Subject: Three-axis desktop robot arm with suction cup

Hello,

We supply small handling units to builders of training benches and light assembly stations. They fit them into their own products. We now need a three-axis desktop robot arm with a suction cup, for teaching and for moving small flat-topped parts between trays. We expect to take 400 a year. It sells in the middle of its market: price matters, but it must survive years of student use.

The arm has to carry 0.5 kg. It must handle that weight at bench level 380 mm from its turning axis while standing loose on the bench, without tipping when it stops. The part must stay level throughout. We need at least 280 degrees of turn, a quarter turn in 1.5 seconds, and a return to the same place within 1.5 mm.

The base may take up no more than 200 mm square, and one person must be able to carry the unit easily, so please stay below 5.5 kg. It works indoors in dry rooms, from -10 to 60 °C.

Our customers already have the 24 V, 144 W adapter, with a screw-locking 5.5 x 2.1 mm barrel plug, and a hand remote with a stop button. The remote has a 25-pin D-sub connector with screws 47.04 mm apart. Some will add a small servo claw that needs 5 V and up to 2 A.

There must be a stop button on the arm as well. Pressing either button must not drop the part. If the supply fails, the empty arm may sink but must not crash down.

Builders will service the units themselves, so a failed arm motor should come out without stripping the whole arm.

Please let us have your proposal.

## Design

**What the half kilogram asks for**

The hardest case is 0.5 kg at 380 mm, at bench level, on a base that isn't bolted down. It sets how much weight I can allow far from the turning axis. The motors must also lift the part with the links level, where it weighs on them most.

I choose an upper arm of 200 mm and a forearm of 240 mm, with the shoulder 150 mm above the bench. The cup sits 65 mm ahead of the wrist and its lip 49 mm below. With the upper arm 85° forward and the forearm about 30° down, the lip touches the bench at 200 sin 85° + 240 cos 30° + 65 = 472 mm. That leaves room beyond 380 mm.

**Where the motors sit**

The obvious layout puts a motor at each joint. A NEMA 17 stepper with a 10:1 planetary gearbox weighs about 0.57 kg. At the elbow it would add 0.57 × 9.81 × 0.2 = 1.1 N m to the shoulder.

Without it, the shoulder lifts the part plus about 0.5 kg of forearm and wrist at 200 mm, and 0.42 kg of upper arm at about 100 mm. That is 2.0 + 0.4 = 2.4 N m at rest, and I estimate 2.7 N m in motion. A stall could drop the arm, so I ask for 1.5 × 2.7 = 4.05 N m. A 40 mm long motor gives 0.33 N m at 100 rpm, or 0.33 × 10 × 0.9 = 3.0 N m at 60°/s, only about a tenth more than the load. I take one 48 mm long, which holds 0.59 N m instead of 0.4 N m. In proportion it gives 0.59 × 0.33 / 0.4 = 0.49 N m at 100 rpm, or 0.49 × 10 × 0.9 = 4.4 N m at 60°/s. Holding torque is 0.59 × 10 × 0.9 = 5.3 N m, so I specify a gearbox rated for 5 N m, with 8 N m at peaks. An elbow motor would raise the demand to at least 3.5 N m at rest, and 1.5 × 3.5 = 5.3 N m is more than the drive can give while moving.

So all three motors ride on the turret. One shoulder motor swings the upper arm. The other turns a 40 mm crank on the same axis, and a 200 mm rod carries its motion to the forearm's tail. The forearm needs about 1.9 N m: 0.63 kg at 240 mm and 0.34 kg at 120 mm. The base's 40 mm motor gives 3.0 N m, hardly more than 1.5 × 1.9 = 2.85 N m before motion is counted. So the forearm gets the same motor, gearbox and brake as the upper arm, and one spare serves both.

**Keeping the part level**

A wrist motor would add mass at the worst place and a fourth axis to control. Two more parallelograms do the work instead. One rod runs from a fixed anchor on the turret to a lever at the elbow. A second runs from that lever to the wrist. The tool keeps its angle whatever the two motors do.

The price is a crowded arm. The forearm plates run inside the upper arm plates with 1.5 mm between them, and the rods lie side by side within. The links pass each other only while the upper arm's lean minus the forearm's droop is 70° or less. The controller has to hold that limit.

At that limit the crank's effective lever is 40 × sin 23° = 15.7 mm, so its rod carries 1.9 / 0.0157 = 121 N. This is the largest working force in any of the rods. The rods are 7 x 4 mm aluminium with flanged ball bearings in both ends. The pivots are 6 mm stainless pins.

**The turning base**

The arm and part tip the turret with about 4 N m at 430 mm. The gearbox's own shaft bearings are centred only 7 mm apart and would see 4 / 0.007 = 570 N. I take that moment away from them with a preloaded crossed roller bearing, 30 x 55 x 10 mm, under the turret floor. The base motor stands on the floor with its shaft down, keyed to a hub on the base plate. The motor turns with the turret.

The bearing's housing has no locating spigot. The gearbox shaft centres it before its screws are tightened, so no run-out is forced into the gearbox.

For stability I use a 200 mm square plate with feet 170 mm apart. The unit and a 0.5 kg part weigh 56 N. About the feet's centres that gives 56 N × 85 mm = 4.76 N m, against the 4 N m that tips the turret at 430 mm, so 0.76 N m is in reserve. Coming in to 380 mm returns at least 4.9 N × 50 mm = 0.25 N m from the part alone. That gives 1 N m, against the 0.4 N m I expect from a stop. A 180 mm plate with feet 150 mm apart would lose 56 N × 10 mm = 0.56 N m. Only 0.2 N m would be left at 430 mm, and a stop could tip the arm.

**Plates, turnings and folded sheet**

At 400 a year I don't want castings or moulds. Arm plates, rods, tool plate and base plate are 6061-T6, laser cut, with their seats and countersinks milled afterwards. The turret floor and the 8 mm cheeks are milled. Bearing seats are masked when the parts are anodised. The three hubs are turned from C45 steel, because each carries a key and set-screw threads.

Covers are powder-coated sheet, 1.2 mm stainless on the arm and 1.5 mm aluminium on the turret, thick enough to be tumbled before coating. Stainless on the turret would add 0.4 kg and bring the unit to 5.6 kg, over the limit.

**Cup, wiring and stops**

A pump drawing -55 kPa on a lip of about 25.5 mm inside diameter gives 511 mm² × 0.055 N/mm² = 28 N, against 5 N of part. The cup holder is sprung over 8 mm to forgive errors in height.

Board, pump and valve sit on the turret, so there is no slip ring. The adapter's and the remote's cords cross the turning joint, in a loop behind the arm. The air hose and the claw's cable run along the links with loops at shoulder and elbow. The claw has its own fused 5 V, 2 A supply.

The two stop buttons are in series. When the loop opens, the axes ramp down and the step pulses are cut, but the motors stay energised and the cup keeps its vacuum. When power fails, a brake behind each lifting motor closes by itself. It holds 0.4 N m at the motor, so 0.4 × 10 = 4 N m at the joint, against 2.4 N m from the arm with its part. Relays that short the windings would save cost and length, but a shorted stepper brakes less once it runs fast.

A valve that vents at rest would drop the part when power fails, perhaps onto a hand. So the unpowered valve joins the cup to the pump, which has a non-return valve in its inlet, and the vacuum is shut in.

Polyurethane buffers end the travel just past the working ranges, except that the upper arm meets a metal stop when it swings back past upright. Three Hall switches give the home positions.

**Building and servicing it**

The arm is stacked on its left plate, one link at a time, onto pins that already stand. The right plates close it. The shoulder motors come next on their cheeks, then the floor, the base bearing and the base plate. The board is wired from behind with the rear panel held open.

Before a shoulder motor is changed, the arm must be propped up, because nothing holds it once the motor slides out. Then the covers, rear panel and board come off, the hub's set screw is slackened and the cheek slides sideways off its dowels with the motor. On the right, the valve and the two screws of the levelling anchor come off first. The cheek's floor screws are reached one at a time through a 10 mm hole in the base plate.

**Check against the brief**

- 0.5 kg at 380 mm, standing loose: met by calculation, with at least 1 N m in reserve; stopping to be tested. Beyond 430 mm the part may weigh only 0.25 kg. Nothing on the arm weighs it, so the controller must stop at 430 mm unless a lighter part is set; that limit isn't in the model yet. For steady work with 0.5 kg beyond 400 mm, two M5 screws should hold the base to the bench.
- Level part: met by geometry; play in the pivots to be tested.
- Turn: met, 320°.
- Quarter turn in 1.5 s: 1 s at 90°/s plus ramps; to be tested.
- Return within 1.5 mm: to be tested. Gearbox backlash of up to 15 arc minutes is 1.7 mm at 380 mm, so the base must approach from one side.
- Base: met, 200 mm square. The shoulder motors and their brakes overhang it and sweep a circle of about 318 mm.
- Mass: estimated at 5.2 kg, with cables and the board's components; to be weighed.
- Supply, remote and claw connections: met in fit and power, with a screw-locking 5.5 x 2.1 mm jack, a 25-pin D-sub with screws 47.04 mm apart, and 5 V, 2 A for the claw. Drivers, pump, valve, brakes and regulators draw at most 3 + 0.15 + 0.08 + 0.66 + 0.64 = 4.5 A before regulator losses, of the adapter's 6 A. Please send us the remote's pin assignment and signals, so that the socket's wiring can be matched to them.
- Stop without dropping the part: provided for; to be tested.
- Gentle descent without power: met by calculation, because the brakes hold 4 N m against 2.4 N m and the arm stays up; to be tested. The cup keeps its part only while the shut-in vacuum lasts. After that the part falls and could hit a hand; holding time to be tested. Please tell us the time you need; if the cup falls short, a vacuum reservoir must be added.
- -10 to 60 °C: to be tested, motor heating above all. The current that the motors can bear at 60 °C has to be worked out first, because the torques above need full current.
- Motor replacement: met for both shoulder motors, as described. The base motor takes longer, because its screws lie above the base bearing, which has to come off with the base plate.
- Years of student use: not shown. The life of gearboxes, pivots, hose and cables has to be worked out for an agreed daily duty, then tested.
- Price: not costed.

Two weak spots remain. The motors have no encoders, so a lost step goes unnoticed until the next homing; how often to home, or whether to add encoders, must be settled before release. And the forearm reaches no more than 70° below level, which keeps the cup off the bench inside a radius of about 304 mm, so near trays must be raised. Can yours be?

design.py (build123d, millimetres) builds the pieces and their assembly, and ends with product, the parts list, where each made piece names the folder of its shop programs. Its other words: bodies: what moves as one, the first standing still; joins: how the copies of a body hold; joints: a tree, each at 0 in the pose drawn; loops: pins that close a linkage; couples: gears, screws, belts and cables; springs: their two ends; cables: drawn only; order: each copy with the way it comes from, and how far; show: about six seconds of the product at work; carries: the load of its use; yearly: how many are made in a year; spec: the ratings, loads, sizes and flows of such a product; drives: what moves each axis; tools: tool points with their payload; unit: two parts of one bought reducer or screw. Part 1 of 3:

FILE: design.py
"""Three-axis desktop robot arm with a parallel linkage and a suction cup."""

import math

from build123d import *


LEFT, RIGHT = -1, 1
LOW = (Align.CENTER, Align.CENTER, Align.MIN)
HIGH = (Align.CENTER, Align.CENTER, Align.MAX)


def polar(r, angle):
    return (r * math.cos(math.radians(angle)), r * math.sin(math.radians(angle)))


def ring_of(r, first=45, count=4):
    return [polar(r, first + k * 360 / count) for k in range(count)]


def handed(points, way):
    """A right-hand plate is drawn from its own outer side, so its second coordinate runs the other way."""
    return [(p[0], -way * p[1], *p[2:]) for p in points]


# Threads, screw seats and fits
PITCH = {3: 0.5, 4: 0.7, 8: 1.0}
CLEAR = {3: 3.4, 4: 4.5, 5: 5.5}
SINK = {3: 6.8, 4: 9.0, 5: 11.2}  # ISO 10642 heads
lead_in = 0.3
edge_break = 0.3  # cut on a piece that is too long for the tumbler
slip = 0.02  # comes off the shaft of a sliding fit
tight = 0.01  # a bearing's interference in its seat, N7
drive_fit, clamp_gap = 0.02, 0.1  # a dowel's interference; what a bearing's ring stands proud, so that it is clamped

# Axes and links
shoulder_z = 150
upper_length, fore_length = 200, 240
crank_length, tail_angle = 40, 173.5  # the tail's direction on the forearm
anchor_length, anchor_angle = 40, 143  # first levelling parallelogram
mast_length, mast_angle = 43, 87  # second levelling parallelogram
fore_rise = 3.4  # the forearm's edges rise by this over its pivot line
lean, droop = 5, 2
base_swing, lean_range, droop_range = 160, (0, 85), (-10, 70)

# Base
base_size, base_t, base_corner = 200, 6, 8
foot_h, foot_d, foot_web, foot_pitch = 9, 18, 4, 170
base_top = foot_h + base_t
foot_holes = [(x * foot_pitch / 2, y * foot_pitch / 2) for x in (-1, 1) for y in (-1, 1)]
bench_holes = [(x * 35, 64) for x in (-1, 1)]  # for two M5 screws into the bench
slew_bore, slew_od, slew_w, slew_z = 30, 55, 10, 20  # RB3010 crossed roller bearing
hub_flange_d, hub_recess, shaft_way_d, hub_holes = 37, 1, 9, ring_of(11)
hub_z = base_top - hub_recess
base_key_angle, base_set_z, base_set_l, base_set_angles = 45, 3, 12, (0, 90)  # one set screw bears on the key, one on the shaft
base_set_holes = [Rot(0, 0, a) * Pos(hub_flange_d / 2, 0, base_set_z) * Rot(0, 90, 0) for a in base_set_angles]
washer_t, washer_spigot_h, hub_washer_bore = 2, 1, 11.2
# The housing has no spigot: the gearbox's shaft centres it before its screws are tightened, so that no run-out is forced into the gearbox
housing_d, housing_bore, housing_lip = 70, 47, 4
housing_holes, housing_head_d, housing_head_h, key_way_w = ring_of(31, 0, 6), 6.2, 3.3, 5  # a hexagon key reaches the set screws through two notches

# Turret
floor_z, floor_t, floor_half, floor_front_r, floor_back = slew_z + slew_w, 6, 45, 65, 49
floor_top = floor_z + floor_t
cheek_x, cheek_t, cheek_half, cheek_top, cheek_bevel = 29, 8, 30, 24, 17
cheek_mid, cheek_out, cheek_drop = cheek_x + cheek_t / 2, cheek_x + cheek_t, shoulder_z - floor_top
# With covers and board off, a cheek slides sideways off its dowels with its motor. A hole in the base plate reaches each of its screws in turn
cheek_screw_y, cheek_dowel_y, dowel_d, dowel_l, access_d = 24, 14, 3, 10, 10
dowel_hole_d, dowel_seat_d, dowel_slot_w, dowel_float = dowel_d - drive_fit, dowel_d + slip, dowel_d + 0.05, 0.6  # pressed; sliding; the second of a pair slides in a slot
access_at = (0, math.hypot(cheek_mid, cheek_screw_y))
cheek_screws = [(x * cheek_mid, y * cheek_screw_y) for x in (-1, 1) for y in (-1, 1)]
cheek_dowels = [(x * cheek_mid, y * cheek_dowel_y) for x in (-1, 1) for y in (-1, 1)]
cover_screw_z = (57, 107)
lead_d, lead_r, lead_angle, lead_hole_d = 3, 23, 250, 5  # motor leads pass the cheeks
lead_hole = polar(lead_r + 1, lead_angle)

# Home switches: M8 x 1 Hall barrels that face a magnet
switch_l, switch_r, switch_angle, switch_gap = 30, 30, 225, 1.5
base_switch_r, base_switch_angle = 41, 60
magnet_d, magnet_h, magnet_hole_d, magnet_skin = 6, 3, 6.1, 1.5
switch_at = polar(switch_r, switch_angle)
base_switch_at, base_magnet = (polar(base_switch_r, base_switch_angle + a) for a in (0, base_swing))
arm_magnet = polar(switch_r, switch_angle - 90 + lean_range[0])
crank_magnet = polar(switch_r, switch_angle - tail_angle - fore_rise + droop_range[0])

# End stops just past the ranges: polyurethane sleeves on pressed pins
base_stop, lean_stop, droop_stop = base_swing + 2.5, lean_range[1] + 2, droop_range[1] + 1
buffer_d, buffer_pin_d, base_pin_l, arm_pin_l = 14, 8, 20, 30
base_buffer_r, lug_d, lug_l, lug_depth = 54, 5, 10, 4  # two lugs under the floor meet the buffer on the base plate
lug_angle = 180 - base_stop - 2 * math.degrees(math.asin((buffer_d + lug_d) / 4 / base_buffer_r))
base_buffer_at, lugs = (0, base_buffer_r), [polar(base_buffer_r, 270 + k * lug_angle) for k in (-1, 1)]
arm_buffer_r, arm_buffer_angle = 26.4, 90 - lean_stop - 29.5  # on the left cheek; it meets the hollow of the left upper plate and a finger on the crank
arm_buffer_at, finger_r = polar(arm_buffer_r, arm_buffer_angle), 5.5
finger_angle = arm_buffer_angle + math.degrees(math.asin((buffer_d / 2 + finger_r) / arm_buffer_r)) + droop_stop - tail_angle - fore_rise
# Past the home switches, a heel on the crank meets the same buffer, and the right upper plate's magnet lug lands on the level anchor's foot
home_overrun, heel_reach = 2, 23
heel_angle = arm_buffer_angle - math.degrees(math.asin((buffer_d / 2 + finger_r) / arm_buffer_r)) + droop_range[0] - home_overrun - tail_angle - fore_rise

# Geared motor: NEMA 17 stepper on a 42 mm planetary gearbox with an 8 mm shaft and its maker's 3 x 3 x 16 key
gear_ratio, gear_d, flange_l, gear_l, adapter_l = 10, 42, 11, 43, 6
pilot_d, pilot_h, gear_holes = 25, 2, ring_of(18, 0)
shaft_d, shaft_l, key_w, key_l, key_from, key_top, keyway_top = 8, 25, 3, 16, 3, 5.2, 5.4
motor_size, motor_l, cap_diagonal, stack_diagonal, front_cap_l, rear_cap_l = 42.3, 40, 53, 49.5, 7, 9
stack_z, stack_l = gear_l + front_cap_l, motor_l - front_cap_l - rear_cap_l
lift_motor_l, brake_d, brake_l, brake_shaft_l = 48, 36, 30, 24  # the two lifting drives have a longer motor with a holding brake behind it
lift_stack_l = lift_motor_l - front_cap_l - rear_cap_l
tie_holes = ring_of(31 / math.sqrt(2), 0)  # NEMA 17: a 31 square
adapter_screw_z, tie_screw_l = gear_l - 3.5, 33
rotor_d, rotor_shaft_d, air_gap = 25, 5, 0.15
gear_module, sun_teeth, planet_teeth, ring_teeth = 0.3, 12, 48, 108
planet_z, planet_w, planet_pin_d = 16.5, 10, 4
planet_pins = ring_of(gear_module * (sun_teeth + planet_teeth) / 2, 60, 3)
inner_bearing_d, inner_bearing_w = 16, 5  # 688 in the gearbox, 625 in the motor

# Shoulder hubs
hub_d, hub_screws, set_screw_z = 22, ring_of(8.3), 7
arm_hub_x, arm_recess, shaft_clear_d = cheek_out - shaft_l, 0.7, 8.6  # the right upper plate sits on the hub's end and clears the shaft
bush_bore, bush_l, bush_flange_d, bush_flange_t = 22, 4.5, 29, 1.45  # the arm is pushed against this bush before its set screws are tightened
crank_x, link_t, crank_recess, crank_boss_r, link_end_r, magnet_lug_r = 8, 4, 1, 13.5, 8, 5.5
crank_hub_x = crank_x + link_t - crank_recess
side_bore, side_od, side_w, side_flange_d, side_shoulder_d = 15, 24, 5, 26, 17.5  # F6802 bearing

# Pivots: F686 flanged bearings on 6 mm pins with DIN 471 rings
pin_d, pivot_od, pivot_w, pivot_flange_d, flange_t = 6, 13, 5, 15, 1.1
pivot_seat_l = pivot_w - flange_t
spacer_d, spacer_bore, collar_t, pin_screw_hole, shim_t = 8, 6.1, 1.5, 4.1, 0.5
ring_t, groove_d, groove_w, pin_nose, end_play, sheet_play = 0.7, 5.7, 0.8, 1.2, 0.1, 0.15
rod_w, rod_head_r, lever_boss_r = 7, 9, 11
pivot_seat, side_seat, slew_seat = pivot_od - tight, side_od - tight, slew_od - tight
slew_journal, side_journal = slew_bore + tight / 2, side_bore + tight / 2

# Upper arm: s runs from the shoulder to the elbow, t toward its back
plate_t, upper_x, window_w, standoff_d = 3, 24.5, 25, 5
upper_out = upper_x + plate_t
upper_front, upper_back = -5, 55
upper_edge = [(0, 0, 17), (28, upper_front - 20, -20), (170, upper_front - 14, -14), (203, 4, 25), (212, 31, 7), (202, 42, -3.5), (194, upper_back - 4, 4), (9, upper_back - 8, 8)]
upper_windows = [(61, 24.5, 70), (147, 24.5, 70)]
upper_standoffs = [(43.5, 0), (154.5, 0)]
upper_cover_span, upper_cover_screws = (33, 163), [(53, 51), (143, 51)]
upper_clips = [(16, 41.5, -28), (101, 41.5, 0), (187, 41.5, 0)]  # place and tilt

# Forearm: u runs along its edges from the elbow, v upward
fore_x = 20
fore_out = fore_x + plate_t
fore_under, fore_top = -9, 51
wrist_at, tail_at = polar(fore_length, -fore_rise), polar(crank_length, tail_angle)
fore_edge = [(0, 0, 16), (24, fore_under - 20, -20), (200, fore_under - 15, -15), (*wrist_at, 15), (217, fore_top - 5, 5), (4, fore_top - 3, 3), (-5, 43, -5)]
left_fore_edge = [*fore_edge, (*tail_at, link_end_r + 1)]
fore_windows = [(70.5, 21, 85), (170, 21, 85)]
fore_standoffs = [(41, -4), (180, -4), (210, 43.5)]
fore_cover_span, fore_cover_screws = (33, 183), [(63, 47), (153, 47)]
fore_clips = [(24, 37, 25), (117, 37, 25), (210, 37, 0)]

# Linkage, across the arm
drive_rod_x = -(crank_x + link_t + collar_t)
wrist_rod_x = pivot_w / 2
lever_x = wrist_rod_x + collar_t
level_rod_x = lever_x + link_t + collar_t
anchor_x = level_rod_x + pivot_w + collar_t
anchor_at, mast_at = polar(anchor_length, anchor_angle), polar(mast_length, mast_angle)
anchor_foot, anchor_screws = (-30, -18, -70, -33), [(-24, -57), (-24, -43)]
anchor_dowels, anchor_dowel_l, anchor_dowel_depth = [(-24, -37), (-24, -66)], 14, 7  # they fix the levelling linkage's pivot on the right cheek
anchor_step = polar(switch_r, switch_angle + home_overrun)[1] - magnet_lug_r  # the foot's top stops the upper arm short of its motor's lead
long_spacer = fore_x - flange_t + lever_x - flange_t - end_play
lever_spacer = fore_x - flange_t - lever_x - pivot_seat_l

# Wrist: forward and up from the wrist pin. Its bearings' flanges lie inboard, so that no sheet thickness is in the stack on the pin
wrist_x, block_t, block_back, block_step, block_front, cheek_toe = 12, 8, 8, 28.5, 51, 25.5
wrist_out = wrist_x + plate_t
tool_t, tool_back, cup_at, guide_hole_d = 4, 25, 65, 12.2
block_mid, mast_hole_d = -tool_t / 2 - block_t / 2, 3.1
block_screw, block_dowels = (16.5, block_mid), [(21.5, block_mid), (11, block_mid)]  # two dowels a side, in holes reamed through the block, level it and line up both cheeks
tool_screws = [(s, x) for s in (30, 43) for x in (-11, 11)]
wrist_spacer = fore_x - wrist_x - pivot_seat_l - end_play / 2
mast_spacer = wrist_x - pivot_w / 2 - end_play

# Cup holder with an M12 x 1 guide, heights from the wrist pin
guide_d, guide_span, nut_af, nut_h, stem_d, stem_stroke = 12, (-8.5, 15), 19, 4.3, 7, 8
stem_hex_z, stem_top, cup_z, lip_z, cup_d = -21.5, 26.5, -30.5, -49, 28
hose_d, tool_cable_d = 6, 3.5

# Sheet covers
# The arm covers are pressed at an inner radius of two thicknesses, the turret covers bent at one. All are tumbled before they are coated
sheet_t, turret_t = 1.2, 1.5  # thick enough for the tumbler
skirt, roof_lift, roof_slope, roof_half, crown, crown_ramp = 9, 2.5, 9, 9.5, 4, 50
hose_slot, upper_slots, fore_slots, hose_clip_in = (18, 8), (52, 144), (54, 162), 22
cover_x, cover_bevel, cover_z, cover_back, tab_y, tab_z = 68.5, 15, (37, 123), 76, 41, 21
usb_window = (49.5, 47.5, 13, 15)  # y, z, width, height
side_screws = {LEFT: (64, 116), RIGHT: (52, 41)}
panel_front, panel_top, clinch_hole_d = 45, 164, 4.2
lid_z, lid_half, lid_gap_half, lid_gap_back, lid_corner = 168.5, 63, 36, 68, 4  # the rear panel's folded top, cut out for the arm

# Controller behind the cheeks. Its parts face the rear panel, and places on it are as seen from there
board_span, board_h, board_z, board_t = (-55, 65), 70, 74, 1.6
post_rows, front_post_l, rear_post_l, relief_z = (-20, 28), 13, 30, 78
board_y = cheek_half + front_post_l
panel_y = board_y + board_t + rear_post_l
board_holes = [(x * cheek_mid, y) for x in (-1, 1) for y in post_rows]
sockets = {"supply": (-47, 28), "upper arm motor": (-20, 28), "base home": (-4, 28), "base motor": (12, 28), "forearm motor": (44, 28), "forearm home": (58, 28), "stop": (59.5, 14),
           "upper arm home": (-47, 2), "tool": (-47, -8), "valve": (-47, -18), "pump": (-47, -28), "remote": (-8, -29)}
jack_at, rocker_at, stop_at, remote_at, cord_clip_at = (45, 124), (45, 144), (-47, 135), (0, 70), (45, 70)
jack_hole_d, rocker_hole, stop_hole_d = 8.2, (19.2, 12.9), 16.2
remote_hole, remote_screw_pitch, remote_screw_hole, jack_post_l = (42.5, 11.4), 47.04, 3.2, 4.8  # DB-25, IEC 60807-3
hose_grip_at = (53, 135)  # y, z on the panel's right flange: a P-clip keeps the hose's pull off the valve

# Pump and valve in the right bay
pump_d, pump_head_d, pump_y, pump_z, pump_clip_t = 24.4, 27, -1, 40, 2
pump_x = cheek_out + pump_clip_t + pump_d / 2
pump_screw = (-22, 66)
valve_y, valve_z, valve_screw_pitch = 21.5, 61, 8
valve_screws = [(valve_y + k * valve_screw_pitch / 2, valve_z) for k in (-1, 1)]


# ---- Features that many pieces share

def on(points, z=0):
    return [Pos(p[0], p[1], z) for p in points]


def under(points, z=0):
    return [place * Rot(180, 0, 0) for place in on(points, z)]


def drill(places, d, depth):
    with Locations(*places):
        Cylinder(d / 2, depth, align=HIGH, mode=Mode.SUBTRACT)


def sink(places, d):
    with Locations(*places):
        Cone(0, d / 2, d / 2, align=HIGH, mode=Mode.SUBTRACT)


def countersunk(places, size, depth, d=None):
    drill(places, d or CLEAR[size], depth)
    sink(places, SINK[size])


def seat(places, d, depth):
    drill(places, d, depth)
    with Locations(*places):
        Cone(d / 2, d / 2 + lead_in, lead_in, align=HIGH, mode=Mode.SUBTRACT)


def locating(first, second, z, depth):
    """Seats for two dowels: a reamed hole, and a short slot that points at it."""
    seat(on([first], z), dowel_seat_d, depth)
    with BuildSketch(Plane.XY.offset(z)) as slot:
        with Locations(second):
            SlotCenterToCenter(dowel_float, dowel_slot_w, rotation=math.degrees(math.atan2(second[1] - first[1], second[0] - first[0])))
    extrude(slot.sketch, -depth, mode=Mode.SUBTRACT)


def tapped(places, size, depth):
    """A blind thread, drilled three pitches deeper."""
    drill(places, size, depth)
    drill(places, size - PITCH[size], depth + 3 * PITCH[size])


def keyed_bore(z0, z1):
    seat([Pos(0, 0, z1)], shaft_d, z1 - z0)
    sink(under([(0, 0)], z0), shaft_d + 2 * lead_in)
    with Locations((keyway_top / 2, 0, z0)):
        Box(keyway_top, key_w, z1 - z0, align=LOW, mode=Mode.SUBTRACT)


def belt(circles, way=LEFT):
    """The outline that runs anticlockwise round circles (x, y, r); a negative r is a hollow."""
    circles = handed(circles, way)[::-way]
    lines = []
    for (x0, y0, r0), (x1, y1, r1) in zip(circles, circles[1:] + circles[:1]):
        out = math.degrees(math.atan2(y1 - y0, x1 - x0) - math.acos((r0 - r1) / math.hypot(x1 - x0, y1 - y0)))
        lines.append((Vector(x0, y0) + polar(r0, out), Vector(x1, y1) + polar(r1, out)))
    with BuildSketch() as outline:
        with BuildLine():
            for (start, end), (following, _) in zip(lines, lines[1:] + lines[:1]):
                Line(start, end)
                TangentArc(end, following, tangent=end - start)
        make_face()
    return outline.sketch


def turned(profile):
    """Revolves a half section of (diameter, z) about z."""
    with BuildSketch(Plane.XZ) as section:
        with BuildLine():
            Polyline(*[(d / 2, z) for d, z in profile], close=True)
        make_face()
    revolve(section.sketch, Axis.Z)


def tube(d, bore, z0, z1):
    turned([(bore, z0), (d, z0), (d, z1), (bore, z1)])


def hexagon(af, z0, z1, mode=Mode.ADD):
    with BuildSketch(Plane.XY.offset(z0)) as section:
        RegularPolygon(af / 2, 6, major_radius=False)
    extrude(section.sketch, z1 - z0, mode=mode)


def folded(corners, t, inner=1):
    """The section of a sheet whose outer face runs anticlockwise through corners, with an inner radius of so many thicknesses."""
    with BuildSketch() as section:
        with BuildLine():
            FilletPolyline(*corners, radius=(inner + 1) * t)
            offset(amount=t, side=Side.LEFT)
        make_face()
    return section.sketch


# ---- Base and turret

base_screws = ring_of(math.hypot(*hub_holes[0]), 45 + base_key_angle)


def make_base_plate():
    with BuildPart() as plate:
        with BuildSketch():
            RectangleRounded(base_size, base_size, base_corner)
        extrude(amount=base_t)
        drill(under(foot_holes), 4, base_t)
        seat([Pos(0, 0, base_t)], hub_flange_d, hub_recess)
        drill([Pos(0, 0, base_t)], shaft_way_d, base_t)
        countersunk(under(base_screws), 4, base_t)
        countersunk(on(bench_holes, base_t), 5, base_t)
        seat(on([base_buffer_at], base_t), buffer_pin_d - drive_fit, base_t)
        drill(under([access_at]), access_d, base_t)
        drill(under([base_magnet]), magnet_hole_d, base_t - magnet_skin)
    return plate.part


base_hub_l = floor_z - washer_spigot_h - clamp_gap - hub_z
base_hub_profile = [(hub_flange_d - slip - 2 * lead_in, 0), (hub_flange_d - slip, lead_in), (hub_flange_d - slip, slew_z - hub_z), (slew_journal, slew_z - hub_z),
                    (slew_journal, base_hub_l - 0.5), (slew_bore - 1, base_hub_l)]


def make_base_hub():
    with BuildPart() as hub:
        turned([(0, 0), *base_hub_profile, (0, base_hub_l)])
        keyed_bore(0, base_hub_l)
        drill(on(hub_holes, base_hub_l), 4, base_hub_l)
        drill(base_set_holes, 4, hub_flange_d / 2)
    return hub.part


washer_spigot_d = slew_bore - 0.1
washer_profile = [(washer_spigot_d - 2 * lead_in, -washer_spigot_h), (washer_spigot_d, lead_in - washer_spigot_h), (washer_spigot_d, 0), (hub_flange_d, 0), (hub_flange_d, washer_t)]


def make_hub_washer():
    with BuildPart() as washer:
        turned([(hub_washer_bore, -washer_spigot_h), *washer_profile, (hub_washer_bore, washer_t)])
        countersunk(on(hub_holes, washer_t), 4, washer_t + washer_spigot_h)
    return washer.part


housing_z, housing_h = slew_z - housing_lip, housing_lip + slew_w - clamp_gap
housing_profile = [(slew_od + 1, housing_h), (slew_seat, housing_h - 0.5), (slew_seat, housing_lip), (housing_bore, housing_lip), (housing_bore, 0)]
key_way_angles = [base_key_angle + a for a in base_set_angles]


def make_bearing_housing():
    with BuildPart() as housing:
        turned([*housing_profile, (housing_d, 0), (housing_d, housing_h)])
        drill(under(housing_holes), CLEAR[3], housing_h)
        drill(under(housing_holes), housing_head_d, housing_head_h)
        with Locations(*[Rot(0, 0, a) * Pos(housing_d / 2, 0, 0) for a in key_way_angles]):
            Box(housing_d - hub_flange_d, key_way_w, housing_head_h, align=LOW, mode=Mode.SUBTRACT)
    return housing.part


floor_recess, lug_drill_d, lug_drill_depth = washer_t + 0.5, lug_d - 0.2, lug_depth + 0.8


def make_turret_floor():
    with BuildPart() as floor:
        with BuildSketch() as outline:
            Circle(floor_front_r)
            with Locations((0, floor_back)):
                Rectangle(2 * floor_half, 2 * floor_front_r, align=(Align.CENTER, Align.MAX), mode=Mode.INTERSECT)
            with Locations((0, floor_back / 2)):
                Rectangle(2 * floor_half, floor_back)
            fillet(outline.vertices().group_by(Axis.Y)[-1], 5)
            fillet([v for v in outline.vertices() if v.Y < -cheek_half and abs(v.X) > floor_half - 1], 2)
        extrude(amount=floor_t)
        drill(under([(0, 0)]), housing_bore, floor_recess)
        seat([Pos(0, 0, floor_t)], pilot_d, floor_t)
        countersunk(under(gear_holes, floor_recess), 4, floor_t)
        countersunk(under(cheek_screws), 4, floor_t)
        seat(under(cheek_dowels), dowel_hole_d, floor_t)
        seat(under(lugs), lug_d - drive_fit, lug_depth)
        drill(under(lugs), lug_drill_d, lug_drill_depth)
        drill(under(housing_holes), 3, floor_t)
        drill(under([base_switch_at]), 8, floor_t)
    return floor.part


def cheek_points(points, way):
    """Product (y, z) on a cheek, which is drawn from its inner face about the shoulder axis."""
    return [(-way * y, z - shoulder_z) for y, z in points]


def cheek_edge_holes(way):
    """Places on a cheek's edges: cover screws in front, board posts and the tool cable's clip behind, floor screws below."""
    edge = lambda points, out: [Plane((x, y, cheek_t / 2), z_dir=out).location for x, y in cheek_points(points, way)]
    behind = [board_z + y for y in post_rows] + [relief_z] * (way == RIGHT)
    return (edge([(-cheek_half, z) for z in cover_screw_z], (way, 0, 0)), edge([(cheek_half, z) for z in behind], (-way, 0, 0)),
            edge([(k * cheek_screw_y, floor_top) for k in (-1, 1)], (0, -1, 0)))


edge_thread, floor_thread = 8, 11.5
dowel_slots = [(-cheek_dowel_y, dowel_slot_w), (cheek_dowel_y, dowel_d + 0.3)]  # place and width: the first locates
dowel_slot_l, dowel_slot_depth = dowel_l - floor_t + 0.5, (cheek_t + dowel_d) / 2 + 0.05


def cheek(way):
    front, back, screws = cheek_edge_holes(way)
    with BuildPart() as plate:
        with BuildSketch() as outline:
            with Locations((0, cheek_top)):
                Rectangle(2 * cheek_half, cheek_top + cheek_drop, align=(Align.CENTER, Align.MAX))
            chamfer(outline.vertices().group_by(Axis.Y)[-1], cheek_bevel)
            fillet([v for v in outline.vertices() if v.Y > 0], 3)
        extrude(amount=cheek_t)
        seat([Pos(0, 0, cheek_t)], pilot_d, cheek_t)
        sink(under([(0, 0)]), pilot_d + 2 * lead_in)
        countersunk(on(gear_holes, cheek_t), 4, cheek_t)
        drill([Pos(way * switch_at[0], switch_at[1], cheek_t)], 8, cheek_t)
        drill([Pos(way * lead_hole[0], lead_hole[1], cheek_t)], lead_hole_d, cheek_t)
        tapped(front + back, 3, edge_thread)
        tapped(screws, 4, floor_thread)
        with BuildSketch(Plane.XY.offset(cheek_t)):
            for x, width in dowel_slots:
                with Locations((x, -cheek_drop)):
                    SlotCenterToCenter(2 * dowel_slot_l, width, rotation=90)
        extrude(amount=-dowel_slot_depth, mode=Mode.SUBTRACT)
        if way == RIGHT:
            drill(on(anchor_screws, cheek_t), CLEAR[4], cheek_t)
            locating(*anchor_dowels, cheek_t, cheek_t)
            drill(on(cheek_points([pump_screw], way), cheek_t), 4, cheek_t)
            drill(on(cheek_points(valve_screws, way), cheek_t), 3, cheek_t)
        else:
            seat([Pos(way * arm_buffer_at[0], arm_buffer_at[1], cheek_t)], buffer_pin_d - drive_fit, cheek_t)
    return plate.part


def make_left_cheek():
    return cheek(LEFT)


def make_right_cheek():
    return cheek(RIGHT)


anchor_h = cheek_x - anchor_x


def make_level_anchor():
    back, front, low, high = anchor_foot
    edge = [(back + 2, low + 2, 2), (front - 2, low + 2, 2), (front - 2, high, 2), (*anchor_at, link_end_r), (back - 30, high, -30)]
    with BuildPart() as anchor:
        extrude(belt(edge, RIGHT), anchor_h)
        with Locations((0, -anchor_step, link_t)):
            Box(4 * anchor_length, 4 * anchor_length, anchor_h, align=(Align.CENTER, Align.MAX, Align.MIN), mode=Mode.SUBTRACT)
        drill(on(handed(anchor_screws, RIGHT), anchor_h), 4, anchor_h)
        seat(on(handed(anchor_dowels, RIGHT), anchor_h), dowel_hole_d, anchor_h)
        countersunk(on(handed([anchor_at], RIGHT), link_t), 4, link_t, pin_screw_hole)
    return anchor.part


# ---- Shoulder hubs, links and pivots

arm_hub_l, crank_hub_l, hub_thread, crank_thread = upper_x + arm_recess - arm_hub_x, upper_x - flange_t - crank_hub_x, 8.5, 8
arm_hub_profile = [(hub_d - slip - 1, 0), (hub_d - slip, 0.5), (hub_d - slip, arm_hub_l)]
crank_hub_profile = [(hub_d - slip - 2 * lead_in, 0), (hub_d - slip, lead_in), (hub_d - slip, crank_hub_l - 0.5), (side_shoulder_d, crank_hub_l - 0.5), (side_shoulder_d, crank_hub_l),
                     (side_journal, crank_hub_l), (side_journal, crank_hub_l + side_w - 0.5), (side_bore - 1, crank_hub_l + side_w)]
set_screw_hole = Pos(hub_d / 2, 0, set_screw_z) * Rot(0, 90, 0)


def make_arm_hub():
    with BuildPart() as hub:
        turned([(0, 0), *arm_hub_profile, (0, arm_hub_l)])
        keyed_bore(0, arm_hub_l)
        drill(on(hub_screws, arm_hub_l), 3, hub_thread)
        drill(on(hub_screws, arm_hub_l), 3 - PITCH[3], arm_hub_l)
        drill([set_screw_hole], 4, hub_d / 2)
    return hub.part


def make_crank_hub():
    with BuildPart() as hub:
        turned([(0, 0), *crank_hub_profile, (0, crank_hub_l + side_w)])
        keyed_bore(0, crank_hub_l + side_w)
        tapped(under(hub_screws), 3, crank_thread)
        drill([set_screw_hole], 4, hub_d / 2)
    return hub.part


def make_crank():
    root, hollow = 18, 4  # the finger's flanks are parallel
    flank = math.degrees(math.asin((finger_r + hollow) / root))
    before, after, behind_heel = ((*polar(root, angle), -hollow) for angle in (finger_angle - flank, finger_angle + flank, heel_angle + flank))
    with BuildPart() as crank:
        extrude(belt([(0, 0, crank_boss_r), before, (*polar(arm_buffer_r, finger_angle), finger_r), after, (crank_length, 0, link_end_r), (*crank_magnet, magnet_lug_r),
                      (*polar(heel_reach, heel_angle), finger_r), behind_heel]), link_t)
        seat([Pos(0, 0, link_t)], hub_d, crank_recess)
        drill(on(hub_screws, link_t), CLEAR[3], link_t)
        drill(on([crank_magnet], link_t), magnet_hole_d, link_t)
        countersunk(under([(crank_length, 0)]), 4, link_t, pin_screw_hole)
    return crank.part


def link_plate(edge, windows, standoffs, cover_screws, way, broken=False):
    """What the four side plates share, drawn with the outer face up."""
    extrude(belt(edge, way), plate_t)
    with BuildSketch() as slots:
        for s, t, length in handed(windows, way):
            with Locations((s, t)):
                SlotOverall(length, window_w)
    extrude(slots.sketch, plate_t, mode=Mode.SUBTRACT)
    if broken:
        chamfer(edges().filter_by(Plane.XY), edge_break)
    countersunk(on(handed(standoffs, way), plate_t), 3, plate_t)
    drill(on(handed(cover_screws, way), plate_t), 3, plate_t)


def make_left_upper_plate():
    with BuildPart() as plate:
        link_plate([*upper_edge, (-15, 27, -12)], upper_windows, upper_standoffs, upper_cover_screws, LEFT)
        seat(under([(upper_length, 0)]), pin_d, plate_t)
        seat(under([(0, 0)]), side_seat, plate_t)
    return plate.part


key_notch_w, key_notch_reach = 4, 5


def make_right_upper_plate():
    lug = [(-9, 31, -5), (*arm_magnet, magnet_lug_r), (-24, 7, -6)]  # carries the home magnet and clears the motor's lead
    with BuildPart() as plate:
        link_plate([*upper_edge, *lug], upper_windows, upper_standoffs, upper_cover_screws + upper_clips, RIGHT)
        seat(under([(upper_length, 0)]), pin_d, plate_t)
        seat(under([(0, 0)]), hub_d, arm_recess)
        drill([Pos(0, 0, plate_t)], shaft_clear_d, plate_t)
        with BuildSketch():
            with Locations((0, key_notch_reach / 2)):
                SlotCenterToCenter(key_notch_reach, key_notch_w, rotation=90)
        extrude(amount=plate_t, mode=Mode.SUBTRACT)
        countersunk(on(hub_screws, plate_t), 3, plate_t)
        drill(on(handed([arm_magnet], RIGHT), plate_t), magnet_hole_d, plate_t)
    return plate.part


def make_left_forearm_plate():
    with BuildPart() as plate:
        link_plate(left_fore_edge, fore_windows, fore_standoffs, fore_cover_screws, LEFT, broken=True)
        seat(under([(0, 0)]), pivot_seat, plate_t)
        seat(under([wrist_at]), pin_d, plate_t)
        countersunk(on([tail_at], plate_t), 4, plate_t, pin_screw_hole)
    return plate.part


def make_right_forearm_plate():
    with BuildPart() as plate:
        link_plate(fore_edge, fore_windows, fore_standoffs, fore_cover_screws + fore_clips, RIGHT)
        seat(under([(0, 0)]), pivot_seat, plate_t)
        seat(under(handed([wrist_at], RIGHT)), pin_d, plate_t)
    return plate.part


def rod(length):
    with BuildPart() as bar:
        with BuildSketch() as outline:
            with Locations((0, 0), (length, 0)):
                Circle(rod_head_r)
            with Locations((length / 2, 0)):
                Rectangle(length, rod_w)
            fillet([v for v in outline.vertices() if abs(abs(v.Y) - rod_w / 2) < 0.01], 8)
        extrude(amount=link_t)
        seat(on([(0, 0), (length, 0)], link_t), pivot_seat, link_t)
    return bar.part


def make_upper_rod():
    return rod(upper_length)


def make_wrist_rod():
    return rod(fore_length)


def make_elbow_lever():
    with BuildPart() as lever:
        extrude(belt([(0, 0, lever_boss_r), (*mast_at, link_end_r), (*anchor_at, link_end_r)]), link_t)
        seat([Pos(0, 0, link_t)], pivot_seat, link_t)
        countersunk(on([anchor_at], link_t), 4, link_t, pin_screw_hole)
        countersunk(under([mast_at]), 4, link_t, pin_screw_hole)
    return lever.part


def make_wrist_cheek():
    """One piece for both sides, so its seats have a lead-in on both faces."""
    low, high = -tool_t / 2 - block_t, -tool_t / 2 - 0.5
    edge = [(0, 0, -low), (cheek_toe - 1, low + 1, 1), (cheek_toe - 1, high - 1, 1), (cheek_toe - 1.5, high + 2, -2), (31, 22, -20), (*mast_at, 9)]
    with BuildPart() as plate:
        extrude(belt(edge), plate_t)
        seat([Pos(0, 0, plate_t)], pivot_seat, plate_t)
        sink(under([(0, 0)]), pivot_seat + 2 * lead_in)
        locating(*block_dowels, plate_t, plate_t)
        sink(under(block_dowels[:1]), dowel_seat_d + 2 * lead_in)
        drill(on([block_screw], plate_t), CLEAR[3], plate_t)
        drill(on([mast_at], plate_t), mast_hole_d, plate_t)
    return plate.part


block_side_holes = [Pos(block_screw[0], k * wrist_x, block_t / 2) * Rot(-90 * k, 0, 0) for k in (-1, 1)]
block_dowel_holes = [Pos(s, wrist_x, block_t / 2) * Rot(-90, 0, 0) for s, _ in block_dowels]
block_dowel_exits = [place * Pos(0, 0, -2 * wrist_x) * Rot(180, 0, 0) for place in block_dowel_holes]


def make_wrist_block():
    with BuildPart() as block:
        with BuildSketch() as outline:
            with Locations((block_back, 0)):
                Rectangle(block_front - block_back, 2 * wrist_x, align=(Align.MIN, Align.CENTER))
            with Locations((block_step, 0)):
                Rectangle(block_front - block_step, 2 * wrist_out, align=(Align.MIN, Align.CENTER))
            fillet([v for v in outline.vertices() if v.X > cheek_toe and abs(v.Y) < wrist_out - 1], 2.9)
        extrude(amount=block_t)
        drill(on(tool_screws, block_t), 3, block_t)
        tapped(block_side_holes, 3, edge_thread)
        seat(block_dowel_holes, dowel_hole_d, 2 * wrist_x)
        sink(block_dowel_exits, dowel_hole_d + 2 * lead_in)
    return block.part


def make_tool_plate():
    with BuildPart() as plate:
        extrude(belt([(tool_back + 1, 1 - wrist_out, 1), (cup_at, 0, wrist_out), (tool_back + 1, wrist_out - 1, 1)]), tool_t)
        drill(on(tool_screws, tool_t), CLEAR[3], tool_t)
        drill([Pos(cup_at, 0, tool_t)], guide_hole_d, tool_t)
    return plate.part


standoff_thread = 8


def standoff(d, length):
    with BuildPart() as bar:
        turned([(0, 0), (d - 2 * lead_in, 0), (d, lead_in), (d, length - lead_in), (d - 2 * lead_in, length), (0, length)])
        tapped([Pos(0, 0, length), Rot(180, 0, 0)], 3, standoff_thread)
    return bar.part


def make_upper_standoff():
    return standoff(standoff_d, 2 * upper_x)


def make_forearm_standoff():
    return standoff(standoff_d, 2 * fore_x)


def make_mast_pin():
    return standoff(pin_d - slip, 2 * wrist_x)


def grooved_end(z):
    d, end = pin_d - slip, z + groove_w + pin_nose
    return [(d, z), (groove_d, z), (groove_d, z + groove_w), (d, z + groove_w), (d, end - lead_in), (d - 2 * lead_in, end), (0, end)]


elbow_groove, wrist_groove = upper_out + sheet_play, fore_out + sheet_play


def pivot_pin(groove):
    with BuildPart() as pin:
        turned([(a, -z) for a, z in reversed(grooved_end(groove))] + grooved_end(groove))
    return pin.part


def make_elbow_pin():
    return pivot_pin(elbow_groove)


def make_wrist_pin():
    return pivot_pin(wrist_groove)


def spacer(length):
    with BuildPart() as sleeve:
        tube(spacer_d, spacer_bore, 0, length)
        sink([Pos(0, 0, length), Rot(180, 0, 0)], spacer_bore + 2 * lead_in)
    return sleeve.part


def make_long_spacer():
    return spacer(long_spacer)


def make_lever_spacer():
    return spacer(lever_spacer)


def make_mast_spacer():
    return spacer(mast_spacer)


def make_wrist_spacer():
    return spacer(wrist_spacer)


rod_groove = pivot_w + shim_t + end_play
rod_pin_l = rod_groove + groove_w + pin_nose


def make_rod_pin():
    """A screw from behind draws the collar onto its plate; a shim and a ring keep the rod's bearing on it."""
    with BuildPart() as pin:
        turned([(0, -collar_t), (spacer_d, -collar_t), (spacer_d, 0), (pin_d - slip, 0), *grooved_end(rod_groove)])
        drill([Pos(0, 0, rod_pin_l)], 4, rod_pin_l + collar_t)
    return pin.part


# ---- Covers

def roof(half, rise=0, drop=skirt):
    """An arm cover's outer corners, across the arm and above the plates' top edge."""
    x = half + sheet_t
    ridge = roof_lift + (x - roof_half) * math.tan(math.radians(roof_slope)) + rise
    return [(x, -drop), (x, roof_lift), (roof_half, ridge), (-roof_half, ridge), (-x, roof_lift), (-x, -drop)]


def crown_line(span):
    """Places along a cover, each with the rise of its ridge."""
    return [(span[0], 0), (span[0] + crown_ramp, crown), (span[1] - crown_ramp, crown), (span[1], 0)]


def on_ridge(half, span, s, depth):
    """The place at s on one of a cover's ramps, so far under its outer face."""
    rising = s < sum(span) / 2
    rise = crown * (s - span[0] if rising else span[1] - s) / crown_ramp
    return Pos(s, 0, roof(half, rise)[2][1] - depth) * Rot(0, math.degrees(math.atan(crown / crown_ramp)) * (-1 if rising else 1), 0)


skirt_corner, press_radius = 5, 2


def arm_cover(half, span, screws, slots, top):
    length = span[1] - span[0]
    loft([Plane.YZ.offset(s) * folded(roof(half, rise), sheet_t, press_radius) for s, rise in crown_line(span)], ruled=True)
    with BuildSketch(Plane.XZ) as side_view:
        with Locations((span[0], -skirt)):
            RectangleRounded(length, 4 * skirt, skirt_corner, align=Align.MIN)
    extrude(side_view.sketch, 2 * half, both=True, mode=Mode.INTERSECT)
    drill([Pos(s, 2 * half, t - top) * Rot(-90, 0, 0) for s, t in screws], CLEAR[3], 4 * half)
    with BuildSketch() as hose_ways:
        with Locations(*[(s, 0) for s in slots]):
            SlotOverall(*hose_slot)
    extrude(hose_ways.sketch, 2 * skirt, mode=Mode.SUBTRACT)


def make_upper_arm_cover():
    with BuildPart() as cover:
        arm_cover(upper_out, upper_cover_span, upper_cover_screws, upper_slots, upper_back)
    return cover.part


def make_forearm_cover():
    with BuildPart() as cover:
        arm_cover(fore_out, fore_cover_span, fore_cover_screws, fore_slots, fore_top)
    return cover.part


cover_front, cover_hole_d, side_hole_d, tab_corner = -cheek_half - turret_t, 3.6, 4, 5
cover_corners = [(cheek_x + 0.3, cover_front), (cover_x - cover_bevel, cover_front), (cover_x, cover_front + cover_bevel), (cover_x, cover_back)]


def turret_cover(way):
    with BuildPart() as cover:
        extrude(Pos(0, 0, tab_z) * folded([(way * x, y) for x, y in cover_corners][::way], turret_t), cover_z[1] - tab_z, dir=(0, 0, 1))
        with BuildSketch(Plane.YZ) as side_view:
            Polygon((2 * cover_front, cover_z[0]), (tab_y, cover_z[0]), (tab_y, tab_z), (cover_back, tab_z), (cover_back, cover_z[1]), (2 * cover_front, cover_z[1]), align=None)
            fillet([v for v in side_view.vertices() if abs(v.X - tab_y) < 0.01], tab_corner)
        extrude(amount=2 * cover_x, both=True, mode=Mode.INTERSECT)
        drill([Pos(way * cheek_mid, cover_front, z) * Rot(90, 0, 0) for z in cover_screw_z], cover_hole_d, turret_t)
        drill([Pos(way * cover_x, *side_screws[way]) * Rot(0, 90 * way, 0)], side_hole_d, turret_t)
        if way == LEFT:
            with Locations((-cover_x, *usb_window[:2])):
                Box(4 * turret_t, *usb_window[2:], mode=Mode.SUBTRACT)
    return cover.part


def make_left_turret_cover():
    return turret_cover(LEFT)


def make_right_turret_cover():
    return turret_cover(RIGHT)


panel_half, panel_back = cover_x - turret_t, panel_y + turret_t
panel_corners = [(panel_half, panel_front), (panel_half, panel_back), (-panel_half, panel_back), (-panel_half, panel_front)]
remote_screws = [(remote_at[0] + k * remote_screw_pitch / 2, remote_at[1]) for k in (-1, 1)]
lid_corners = [(panel_back, panel_top), (panel_back, lid_z), (panel_front, lid_z)]
panel_holes = [(jack_at, jack_hole_d), (stop_at, stop_hole_d), (cord_clip_at, clinch_hole_d), *[((x, board_z + y), cover_hole_d) for x, y in board_holes]]
flange_holes = [*[(way, side_screws[way], clinch_hole_d) for way in (LEFT, RIGHT)], (RIGHT, hose_grip_at, cover_hole_d)]


def panel_windows():
    with BuildSketch() as windows:
        with Locations(rocker_at):
            Rectangle(*rocker_hole)
        with Locations(remote_at):
            Rectangle(*remote_hole)
            SlotCenterToCenter(remote_screw_pitch, remote_screw_hole)
    return windows.sketch


def lid_plan(back):
    with BuildSketch() as plan:
        with Locations((0, panel_front)):
            Rectangle(2 * lid_half, back - panel_front, align=(Align.CENTER, Align.MIN))
            Rectangle(2 * lid_gap_half, lid_gap_back - panel_front, align=(Align.CENTER, Align.MIN), mode=Mode.SUBTRACT)
        fillet([v for v in plan.vertices() if v.Y < panel_y], lid_corner)
    return plan.sketch


def make_rear_panel():
    windows, plan = panel_windows(), lid_plan(panel_back + 1)
    with BuildPart() as panel:
        extrude(Plane.YZ * folded(lid_corners, turret_t), lid_half, both=True)
        extrude(plan, 2 * lid_z, mode=Mode.INTERSECT)
        extrude(Pos(0, 0, tab_z) * folded(panel_corners, turret_t), panel_top - tab_z, dir=(0, 0, 1))
        with BuildSketch(Plane.XZ):
            for place, d in panel_holes:  # sockets, switches and posts
                with Locations(place):
                    Circle(d / 2)
            add(windows)
        extrude(amount=-2 * panel_back, mode=Mode.SUBTRACT)
        for way, place, d in flange_holes:
            drill([Pos(way * panel_half, *place) * Rot(0, 90 * way, 0)], d, turret_t)
        with Locations((-panel_half, *usb_window[:2])):
            Box(4 * turret_t, *usb_window[2:], mode=Mode.SUBTRACT)
    return panel.part


board_hole_d = 3.2


def make_controller_board():
    with BuildPart() as board:
        with BuildSketch():
            with Locations((sum(board_span) / 2, 0)):
                Rectangle(board_span[1] - board_span[0], board_h)
        extrude(amount=board_t)
        drill(on(board_holes, board_t), board_hole_d, board_t)
    return board.part


# ---- Bought: the geared motor

def motor_block(diagonal, z0, z1):
    with BuildSketch(Plane.XY.offset(z0)) as section:
        Rectangle(motor_size, motor_size, rotation=45)
        Rectangle(diagonal, diagonal, mode=Mode.INTERSECT)
    extrude(section.sketch, z1 - z0)


def make_gearbox_flange():
    with BuildPart() as flange:
        turned([(inner_bearing_d, -pilot_h), (pilot_d - slip - 0.6, -pilot_h), (pilot_d - slip, 0.3 - pilot_h), (pilot_d - slip, 0), (gear_d, 0), (gear_d, flange_l), (inner_bearing_d, flange_l)])
        drill(under(gear_holes), 4, flange_l - 1)
    return flange.part


def make_gearbox_housing():
    ring_d, neck = gear_module * ring_teeth, gear_l - adapter_l
    with BuildPart() as housing:
        turned([(0, flange_l), (gear_d, flange_l), (gear_d, neck - 4), (gear_d - 1.5, neck - 3.5), (gear_d - 1.5, neck), (0, neck)])
        motor_block(cap_diagonal, neck, gear_l)
        drill(under([(0, 0)], flange_l), ring_d, planet_z + planet_w + 2 - flange_l)
        drill([Pos(0, 0, gear_l)], 22, gear_l)
        drill(on(tie_holes, gear_l), 3.2, adapter_l)
        drill(on(tie_holes, adapter_screw_z), 6, 9)
    return housing.part


def make_planet_carrier():
    with BuildPart() as carrier:
        d = shaft_d - slip / 2
        turned([(0, -shaft_l), (d - 1, -shaft_l), (d, 0.5 - shaft_l), (d, flange_l), (10, flange_l), (10, flange_l + 0.5), (28, flange_l + 0.5), (28, planet_z), (5, planet_z), (5, planet_z - 2), (0, planet_z - 2)])
        with Locations(*on(planet_pins, planet_z)):
            Cylinder(planet_pin_d / 2, planet_w + 0.5, align=LOW)
        with BuildSketch(Plane.YZ.offset(key_top - key_w)):
            with Locations((0, key_from + key_l / 2 - shaft_l)):
                SlotOverall(key_l, key_w, rotation=90)
        extrude(amount=key_w, mode=Mode.SUBTRACT)
    return carrier.part


def make_shaft_key():
    with BuildPart() as key:
        with BuildSketch(Plane.YZ.offset(key_top - key_w)):
            with Locations((0, key_from + key_l / 2 - shaft_l)):
                SlotOverall(key_l, key_w, rotation=90)
        extrude(amount=key_w)
    return key.part


def make_planet():
    with BuildPart() as planet:
        tube(gear_module * planet_teeth - 0.2, planet_pin_d, 0, planet_w)
    return planet.part


def inner_bearing(bore):
    with BuildPart() as bearing:
        tube(inner_bearing_d, bore + 0.04, 0, inner_bearing_w)
    return bearing.part


def make_motor_front_cap():
    with BuildPart() as cap:
        motor_block(cap_diagonal, gear_l, stack_z)
        with Locations((0, 0, gear_l)):
            Cylinder(11, 2, align=HIGH)
        drill([Pos(0, 0, stack_z)], 37, 4)
        drill([Pos(0, 0, stack_z)], inner_bearing_d, front_cap_l + 2)
        drill(on(tie_holes, stack_z), 3, front_cap_l)
    return cap.part


def make_motor_rear_cap(stack_l=stack_l, shaft=0):
    """A lifting motor's shaft runs on into its brake, which is drawn as part of the cap."""
    top = stack_z + stack_l + rear_cap_l
    with BuildPart() as cap:
        motor_block(cap_diagonal, stack_z + stack_l, top)
        if shaft:
            with Locations((0, 0, top)):
                Cylinder(brake_d / 2, brake_l, align=LOW)
        with Locations(Rot(0, 0, 135) * Pos(motor_size / 2, 0, top - rear_cap_l)):
            Box(5, 12, rear_cap_l - 1, align=(Align.MIN, Align.CENTER, Align.MIN))  # JST PH socket
        drill(under([(0, 0)], top - rear_cap_l), 37, 3)
        drill(under([(0, 0)], top - rear_cap_l), inner_bearing_d, rear_cap_l - 1)
        drill([Pos(0, 0, top + shaft)], 8, 1 + shaft)
        drill(on(tie_holes, top), 3, rear_cap_l)
        drill(on(tie_holes, top), 6, 2)
    return cap.part


def stator_slots():
    with BuildSketch(Plane.XY.offset(stack_z)) as slots:
        Circle(18)
        Circle(rotor_d / 2 + 1.5, mode=Mode.SUBTRACT)
        for angle in range(0, 180, 45):
            Rectangle(40, 4, rotation=angle, mode=Mode.SUBTRACT)
    return slots.sketch


def make_motor_stator(stack_l=stack_l):
    with BuildPart() as stator:
        motor_block(stack_diagonal, stack_z, stack_z + stack_l)
        drill([Pos(0, 0, stack_z + stack_l)], rotor_d + 2 * air_gap, stack_l)
        extrude(stator_slots(), stack_l, mode=Mode.SUBTRACT)
        drill(on(tie_holes, stack_z + stack_l), 3, stack_l)
    return stator.part


def make_motor_winding(stack_l=stack_l):
    with BuildPart() as winding:
        extrude(stator_slots(), stack_l)
        tube(36.4, rotor_d + 2.6, stack_z - 2.5, stack_z)
        tube(36.4, rotor_d + 2.6, stack_z + stack_l, stack_z + stack_l + 2.5)
    return winding.part


def make_motor_rotor(stack_l=stack_l, shaft=0):
    sun, end, back = gear_module * sun_teeth - 0.2, planet_z + planet_w + 1, stack_z + stack_l + rear_cap_l + shaft - 0.5
    with BuildPart() as rotor:
        turned([(0, planet_z), (sun, planet_z), (sun, end), (rotor_shaft_d, end), (rotor_shaft_d, stack_z), (rotor_d, stack_z), (rotor_d, stack_z + stack_l),
                (rotor_shaft_d, stack_z + stack_l), (rotor_shaft_d, back), (0, back)])
    return rotor.part


def make_motor_tie_screw(tie_screw_l=tie_screw_l):
    with BuildPart() as screw:
        turned([(0, -tie_screw_l), (3, -tie_screw_l), (3, 0), (5.6, 0), (5.6, 1.1), (3.2, 2.2), (0, 2.2)])
        for turn in (0, 90):
            with Locations(Pos(0, 0, 2.2) * Rot(0, 0, turn)):
                Box(2.8, 0.7, 1.4, align=HIGH, mode=Mode.SUBTRACT)
    return screw.part


# ---- Bought: screws, bearings and fittings

KEY = {3: 2, 4: 2.5}


def shank(d, length):
    return [(0, -length), (0.8 * d, -length), (d, 0.1 * d - length)]


def countersunk_screw(d, length):
    with BuildPart() as screw:
        turned([*shank(d, length), (d, -0.62 * d), (2.24 * d, 0), (0, 0)])
        hexagon(KEY[d], -0.4 * d, 0, Mode.SUBTRACT)
    return screw.part

def button_screw(d, length):
    with BuildPart() as screw:
        with BuildSketch(Plane.XZ):
            with BuildLine():
                Polyline((0.4 * d, 0.55 * d), (0, 0.55 * d), *[(a / 2, z) for a, z in shank(d, length)], (d / 2, 0), (0.95 * d, 0), (0.95 * d, 0.1 * d))
                RadiusArc((0.95 * d, 0.1 * d), (0.4 * d, 0.55 * d), -d)
            make_face()
        revolve(axis=Axis.Z)
        hexagon(KEY[d], 0.15 * d, d, Mode.SUBTRACT)
    return screw.part


def cap_screw(length):
    with BuildPart() as screw:
        turned([*shank(3, length), (3, 0), (5.5, 0), (5.5, 2.7), (5, 3), (0, 3)])
        hexagon(2.5, 1.4, 3, Mode.SUBTRACT)
    return screw.part


def set_screw(d, length):
    with BuildPart() as screw:
        turned([*shank(d, length), (d, 0), (0, 0)])
        hexagon(d / 2, -d / 2, 0, Mode.SUBTRACT)
    return screw.part


def nut(d, af, h):
    with BuildPart() as body:
        turned([(d, 0), (af, 0), (1.17 * af, af / 20), (1.17 * af, h - af / 20), (af, h), (d, h)])
        hexagon(af, 0, h, Mode.INTERSECT)
    return body.part


def race(bore, od):
    return bore + 0.32 * (od - bore)


def inner_ring(bore, od, w):
    with BuildPart() as ring:
        d = race(bore, od)
        turned([(bore, 0), (d, 0), (d, 0.25 * w), (d - 0.8, 0.35 * w), (d - 0.8, 0.65 * w), (d, 0.75 * w), (d, w), (bore, w)])
    return ring.part


def outer_ring(bore, od, w, flange=0):
    # The flange is at the top. Balls or rollers, cage and shields are drawn as part of this ring
    gap, land = race(bore, od) + 0.06, od - 0.25 * (od - bore)
    rim = [(od, w - flange_t), (flange, w - flange_t), (flange, w)] if flange else [(od, w)]
    with BuildPart() as ring:
        turned([(gap, 0.3), (land, 0.3), (land, 0), (od, 0), *rim, (land, w), (land, w - 0.3), (gap, w - 0.3),
                (gap, 0.75 * w), (gap - 0.8, 0.65 * w), (gap - 0.8, 0.35 * w), (gap, 0.25 * w)])
    return ring.part


def plain(d, bore, h):
    with BuildPart() as piece:
        tube(d, bore, 0, h)
    return piece.part


def dowel(d, length):
    with BuildPart() as pin:
        turned([(0, 0), (0.8 * d, 0), (d, 0.1 * d), (d, length - 0.1 * d), (0.8 * d, length), (0, length)])
    return pin.part


def buffer(length):
    return plain(buffer_d, buffer_pin_d - 0.3, length)


def make_thrust_bush():
    with BuildPart() as bush:
        turned([(bush_bore, -bush_flange_t), (bush_flange_d, -bush_flange_t), (bush_flange_d, 0), (pilot_d + 0.04, 0), (pilot_d + 0.04, bush_l - 0.5), (pilot_d - 0.6, bush_l), (bush_bore, bush_l)])
    return bush.part


def make_retaining_ring():
    with BuildPart() as ring:
        with BuildSketch():
            with Locations((0, -0.4)):
                Circle(4.1)
            with Locations((-1.7, 4.1), (1.7, 4.1)):
                Circle(1.4)
                Circle(0.6, mode=Mode.SUBTRACT)
            Circle(groove_d / 2, mode=Mode.SUBTRACT)
            with Locations((0, 4)):
                Rectangle(0.8, 5, mode=Mode.SUBTRACT)
        extrude(amount=ring_t)
    return ring.part


def make_foot():
    with BuildPart() as foot:
        turned([(9, 0), (foot_d - 4, 0), (foot_d - 2, 1), (foot_d, foot_h), (4.2, foot_h), (4.2, foot_h - foot_web), (9, foot_h - foot_web)])
    return foot.part


def make_clinch_nut():
    with BuildPart() as body:
        turned([(3, -0.9), (clinch_hole_d, -0.9), (clinch_hole_d, 0), (6.3, 0), (6.3, 1.5), (3, 1.5)])
    return body.part


def board_post(length):
    with BuildPart() as post:
        hexagon(5.5, 0, length)
        turned([*shank(3, 6), (3, 0), (0, 0)])
        drill([Pos(0, 0, length)], 3, 7)
    return post.part


def make_jack_post():
    with BuildPart() as post:
        hexagon(5, 0, jack_post_l)
        turned([*shank(3, 5), (3, 0), (0, 0)])
        drill([Pos(0, 0, jack_post_l)], 2.85, 4)
    return post.part


def make_home_switch():
    with BuildPart() as barrel:
        turned([(0, 0), (7, 0), (8, 0.5), (8, switch_l - 1), (5, switch_l), (0, switch_l)])
    return barrel.part


def make_lead_grommet():
    with BuildPart() as grommet:
        turned([(lead_d + 0.3, -0.8), (7, -0.8), (7, 0), (lead_hole_d + 0.3, 0), (lead_hole_d + 0.3, cheek_t - 0.5), (lead_hole_d - 0.6, cheek_t), (lead_d + 0.3, cheek_t)])
    return grommet.part


tie_w, tie_t = 4.6, 1.1


def make_cable_tie():
    loop = [(0, 0, gear_d / 2), (lead_r, 0, lead_d / 2 + 0.1)]
    with BuildPart() as tie:
        extrude(belt([(x, y, r + tie_t) for x, y, r in loop]), tie_w / 2, both=True)
        with Locations((lead_r + lead_d / 2 + 0.5, 0, 0)):
            Box(5, 6.5, 7, align=(Align.MIN, Align.CENTER, Align.CENTER))
        extrude(belt(loop), tie_w, both=True, mode=Mode.SUBTRACT)
    return tie.part


clip_t, clip_reach, clip_rise, clip_w, grip_reach, grip_rise = 2, 10, 4.3, 9.5, 12, 4.5
clip_relief = 1.4  # the loop lies over the skirt of an arm cover


def p_clip(d, reach, rise):
    with BuildPart() as clip:
        with BuildSketch(Plane.YZ):
            with Locations((reach, rise)):
                Circle(d / 2 + 1.1)
            Polygon((0, 0), (3, 0), (3, clip_relief), (reach, clip_relief), (reach - 1.5, rise + 2), (4.2, clip_t), (0, clip_t), align=None)
            with Locations((reach, rise)):
                Circle(d / 2 + 0.05, mode=Mode.SUBTRACT)
        extrude(amount=clip_w / 2, both=True)
        with BuildSketch():
            Circle(clip_w / 2)
            Rectangle(clip_w, clip_w, align=(Align.CENTER, Align.MIN), mode=Mode.SUBTRACT)
        extrude(amount=clip_t)
        drill([Pos(0, 0, clip_t)], CLEAR[3], clip_t)
    return clip.part


def make_cable_clip():
    return p_clip(tool_cable_d, clip_reach, clip_rise)


def make_hose_grip():
    return p_clip(hose_d, grip_reach, grip_rise)


hose_rise = 4.6


def make_hose_clip():
    with BuildPart() as clip:
        Box(13, 13, 1.4, align=LOW)
        with BuildSketch(Plane.YZ):
            with Locations((0, hose_rise)):
                RectangleRounded(hose_d + 2.6, hose_d + 2.6, 2)
                Circle(hose_d / 2 + 0.1, mode=Mode.SUBTRACT)
            with Locations((3.5, hose_rise)):
                Rectangle(3, 4, mode=Mode.SUBTRACT)
        extrude(amount=5, both=True)
    return clip.part


def make_tool_plug():
    with BuildPart() as plug:
        Box(5.5, 8.5, 8, align=LOW)
        with Locations((0, 0, 8)):
            Box(6.5, 10, 10, align=LOW)
        with Locations((3.9, 0, 7)):
            Box(2, 4, 9, align=LOW)
        with Locations((0, 0, 11)):
            Box(4.5, 8, 7, align=LOW, mode=Mode.SUBTRACT)
    return plug.part


def make_cup_guide():
    low, high = guide_span
    with BuildPart() as guide:
        turned([(stem_d + 0.08, low), (guide_d - 1, low), (guide_d, low + 0.5), (guide_d, high - 0.5), (guide_d - 1, high), (stem_d + 0.08, high)])
    return guide.part


def make_cup_stem():
    high = guide_span[1]
    with BuildPart() as stem:
        turned([(0, cup_z - 7), (8, cup_z - 7), (10, cup_z - 5.5), (10, cup_z - 4.5), (8, cup_z - 4.5), (8, cup_z), (stem_d, cup_z), (stem_d, high + 3), (4.4, high + 3),
                (4.4, high + 5), (5.4, high + 5), (4.4, high + 8), (5.4, high + 8), (4.2, stem_top), (0, stem_top)])
        hexagon(12, cup_z, stem_hex_z)
        hexagon(8, high, high + 3.3)
        drill([Pos(0, 0, stem_top)], 2.5, stem_top - lip_z)
    return stem.part


def make_cup_spring():
    wire, coil_r, turns = 0.7, 5.1, 4.5
    height = guide_span[0] - stem_hex_z - wire
    with BuildPart() as spring:
        with BuildLine():
            coil = Helix(height / turns, height, coil_r, center=(0, 0, wire / 2))
        with BuildSketch(Plane(coil @ 0, z_dir=coil % 0)):
            Circle(wire / 2)
        sweep(is_frenet=True)
    return spring.part


def make_suction_cup():
    neck, fold, waist = cup_z - 9, cup_z - 13, cup_z - 15.5
    with BuildPart() as cup:
        turned([(8, cup_z), (15.5, cup_z), (16.8, cup_z - 1), (17.2, neck), (cup_d - 0.8, fold + 0.7), (cup_d, fold), (cup_d - 0.8, fold - 0.6), (18, waist), (cup_d, lip_z + 0.5), (cup_d, lip_z),
                (cup_d - 2.5, lip_z), (15, waist), (cup_d - 4.5, fold), (15, neck - 0.6), (5, neck - 0.6), (5, cup_z - 7), (8, cup_z - 7), (10, cup_z - 5.5), (10, cup_z - 4.5), (8, cup_z - 4.5)])
    return cup.part


pump_l, pump_port = 58, 7


def make_vacuum_pump():
    with BuildPart() as pump:
        turned([(0, 0), (pump_d, 0), (pump_d, 35), (pump_head_d, 35), (pump_head_d, pump_l), (0, pump_l)])
        with Locations(*on([(0, -pump_port), (0, pump_port)], pump_l)):
            Cylinder(2.1, 6, align=LOW)
        drill(on([(0, -pump_port), (0, pump_port)], pump_l + 6), 2.4, 8)
    return pump.part


def make_pump_clip():
    r, reach = pump_d / 2 + pump_clip_t, pump_y - pump_screw[0]
    with BuildPart() as clip:
        with BuildSketch():
            Circle(r)
            with Locations((-r, 0)):
                Rectangle(pump_clip_t, reach + 5.5, align=(Align.MIN, Align.MAX))
            Circle(pump_d / 2 - 0.01, mode=Mode.SUBTRACT)
        extrude(amount=6, both=True)
        drill([Pos(pump_clip_t - r, -reach, 0) * Rot(0, 90, 0)], CLEAR[4], pump_clip_t)
    return clip.part


valve_ports, valve_barbs, valve_head, valve_top = (8, 23), (4.2, 5.4), 28, 37  # for the pump's hose of 3 mm bore, and the cup's of 4
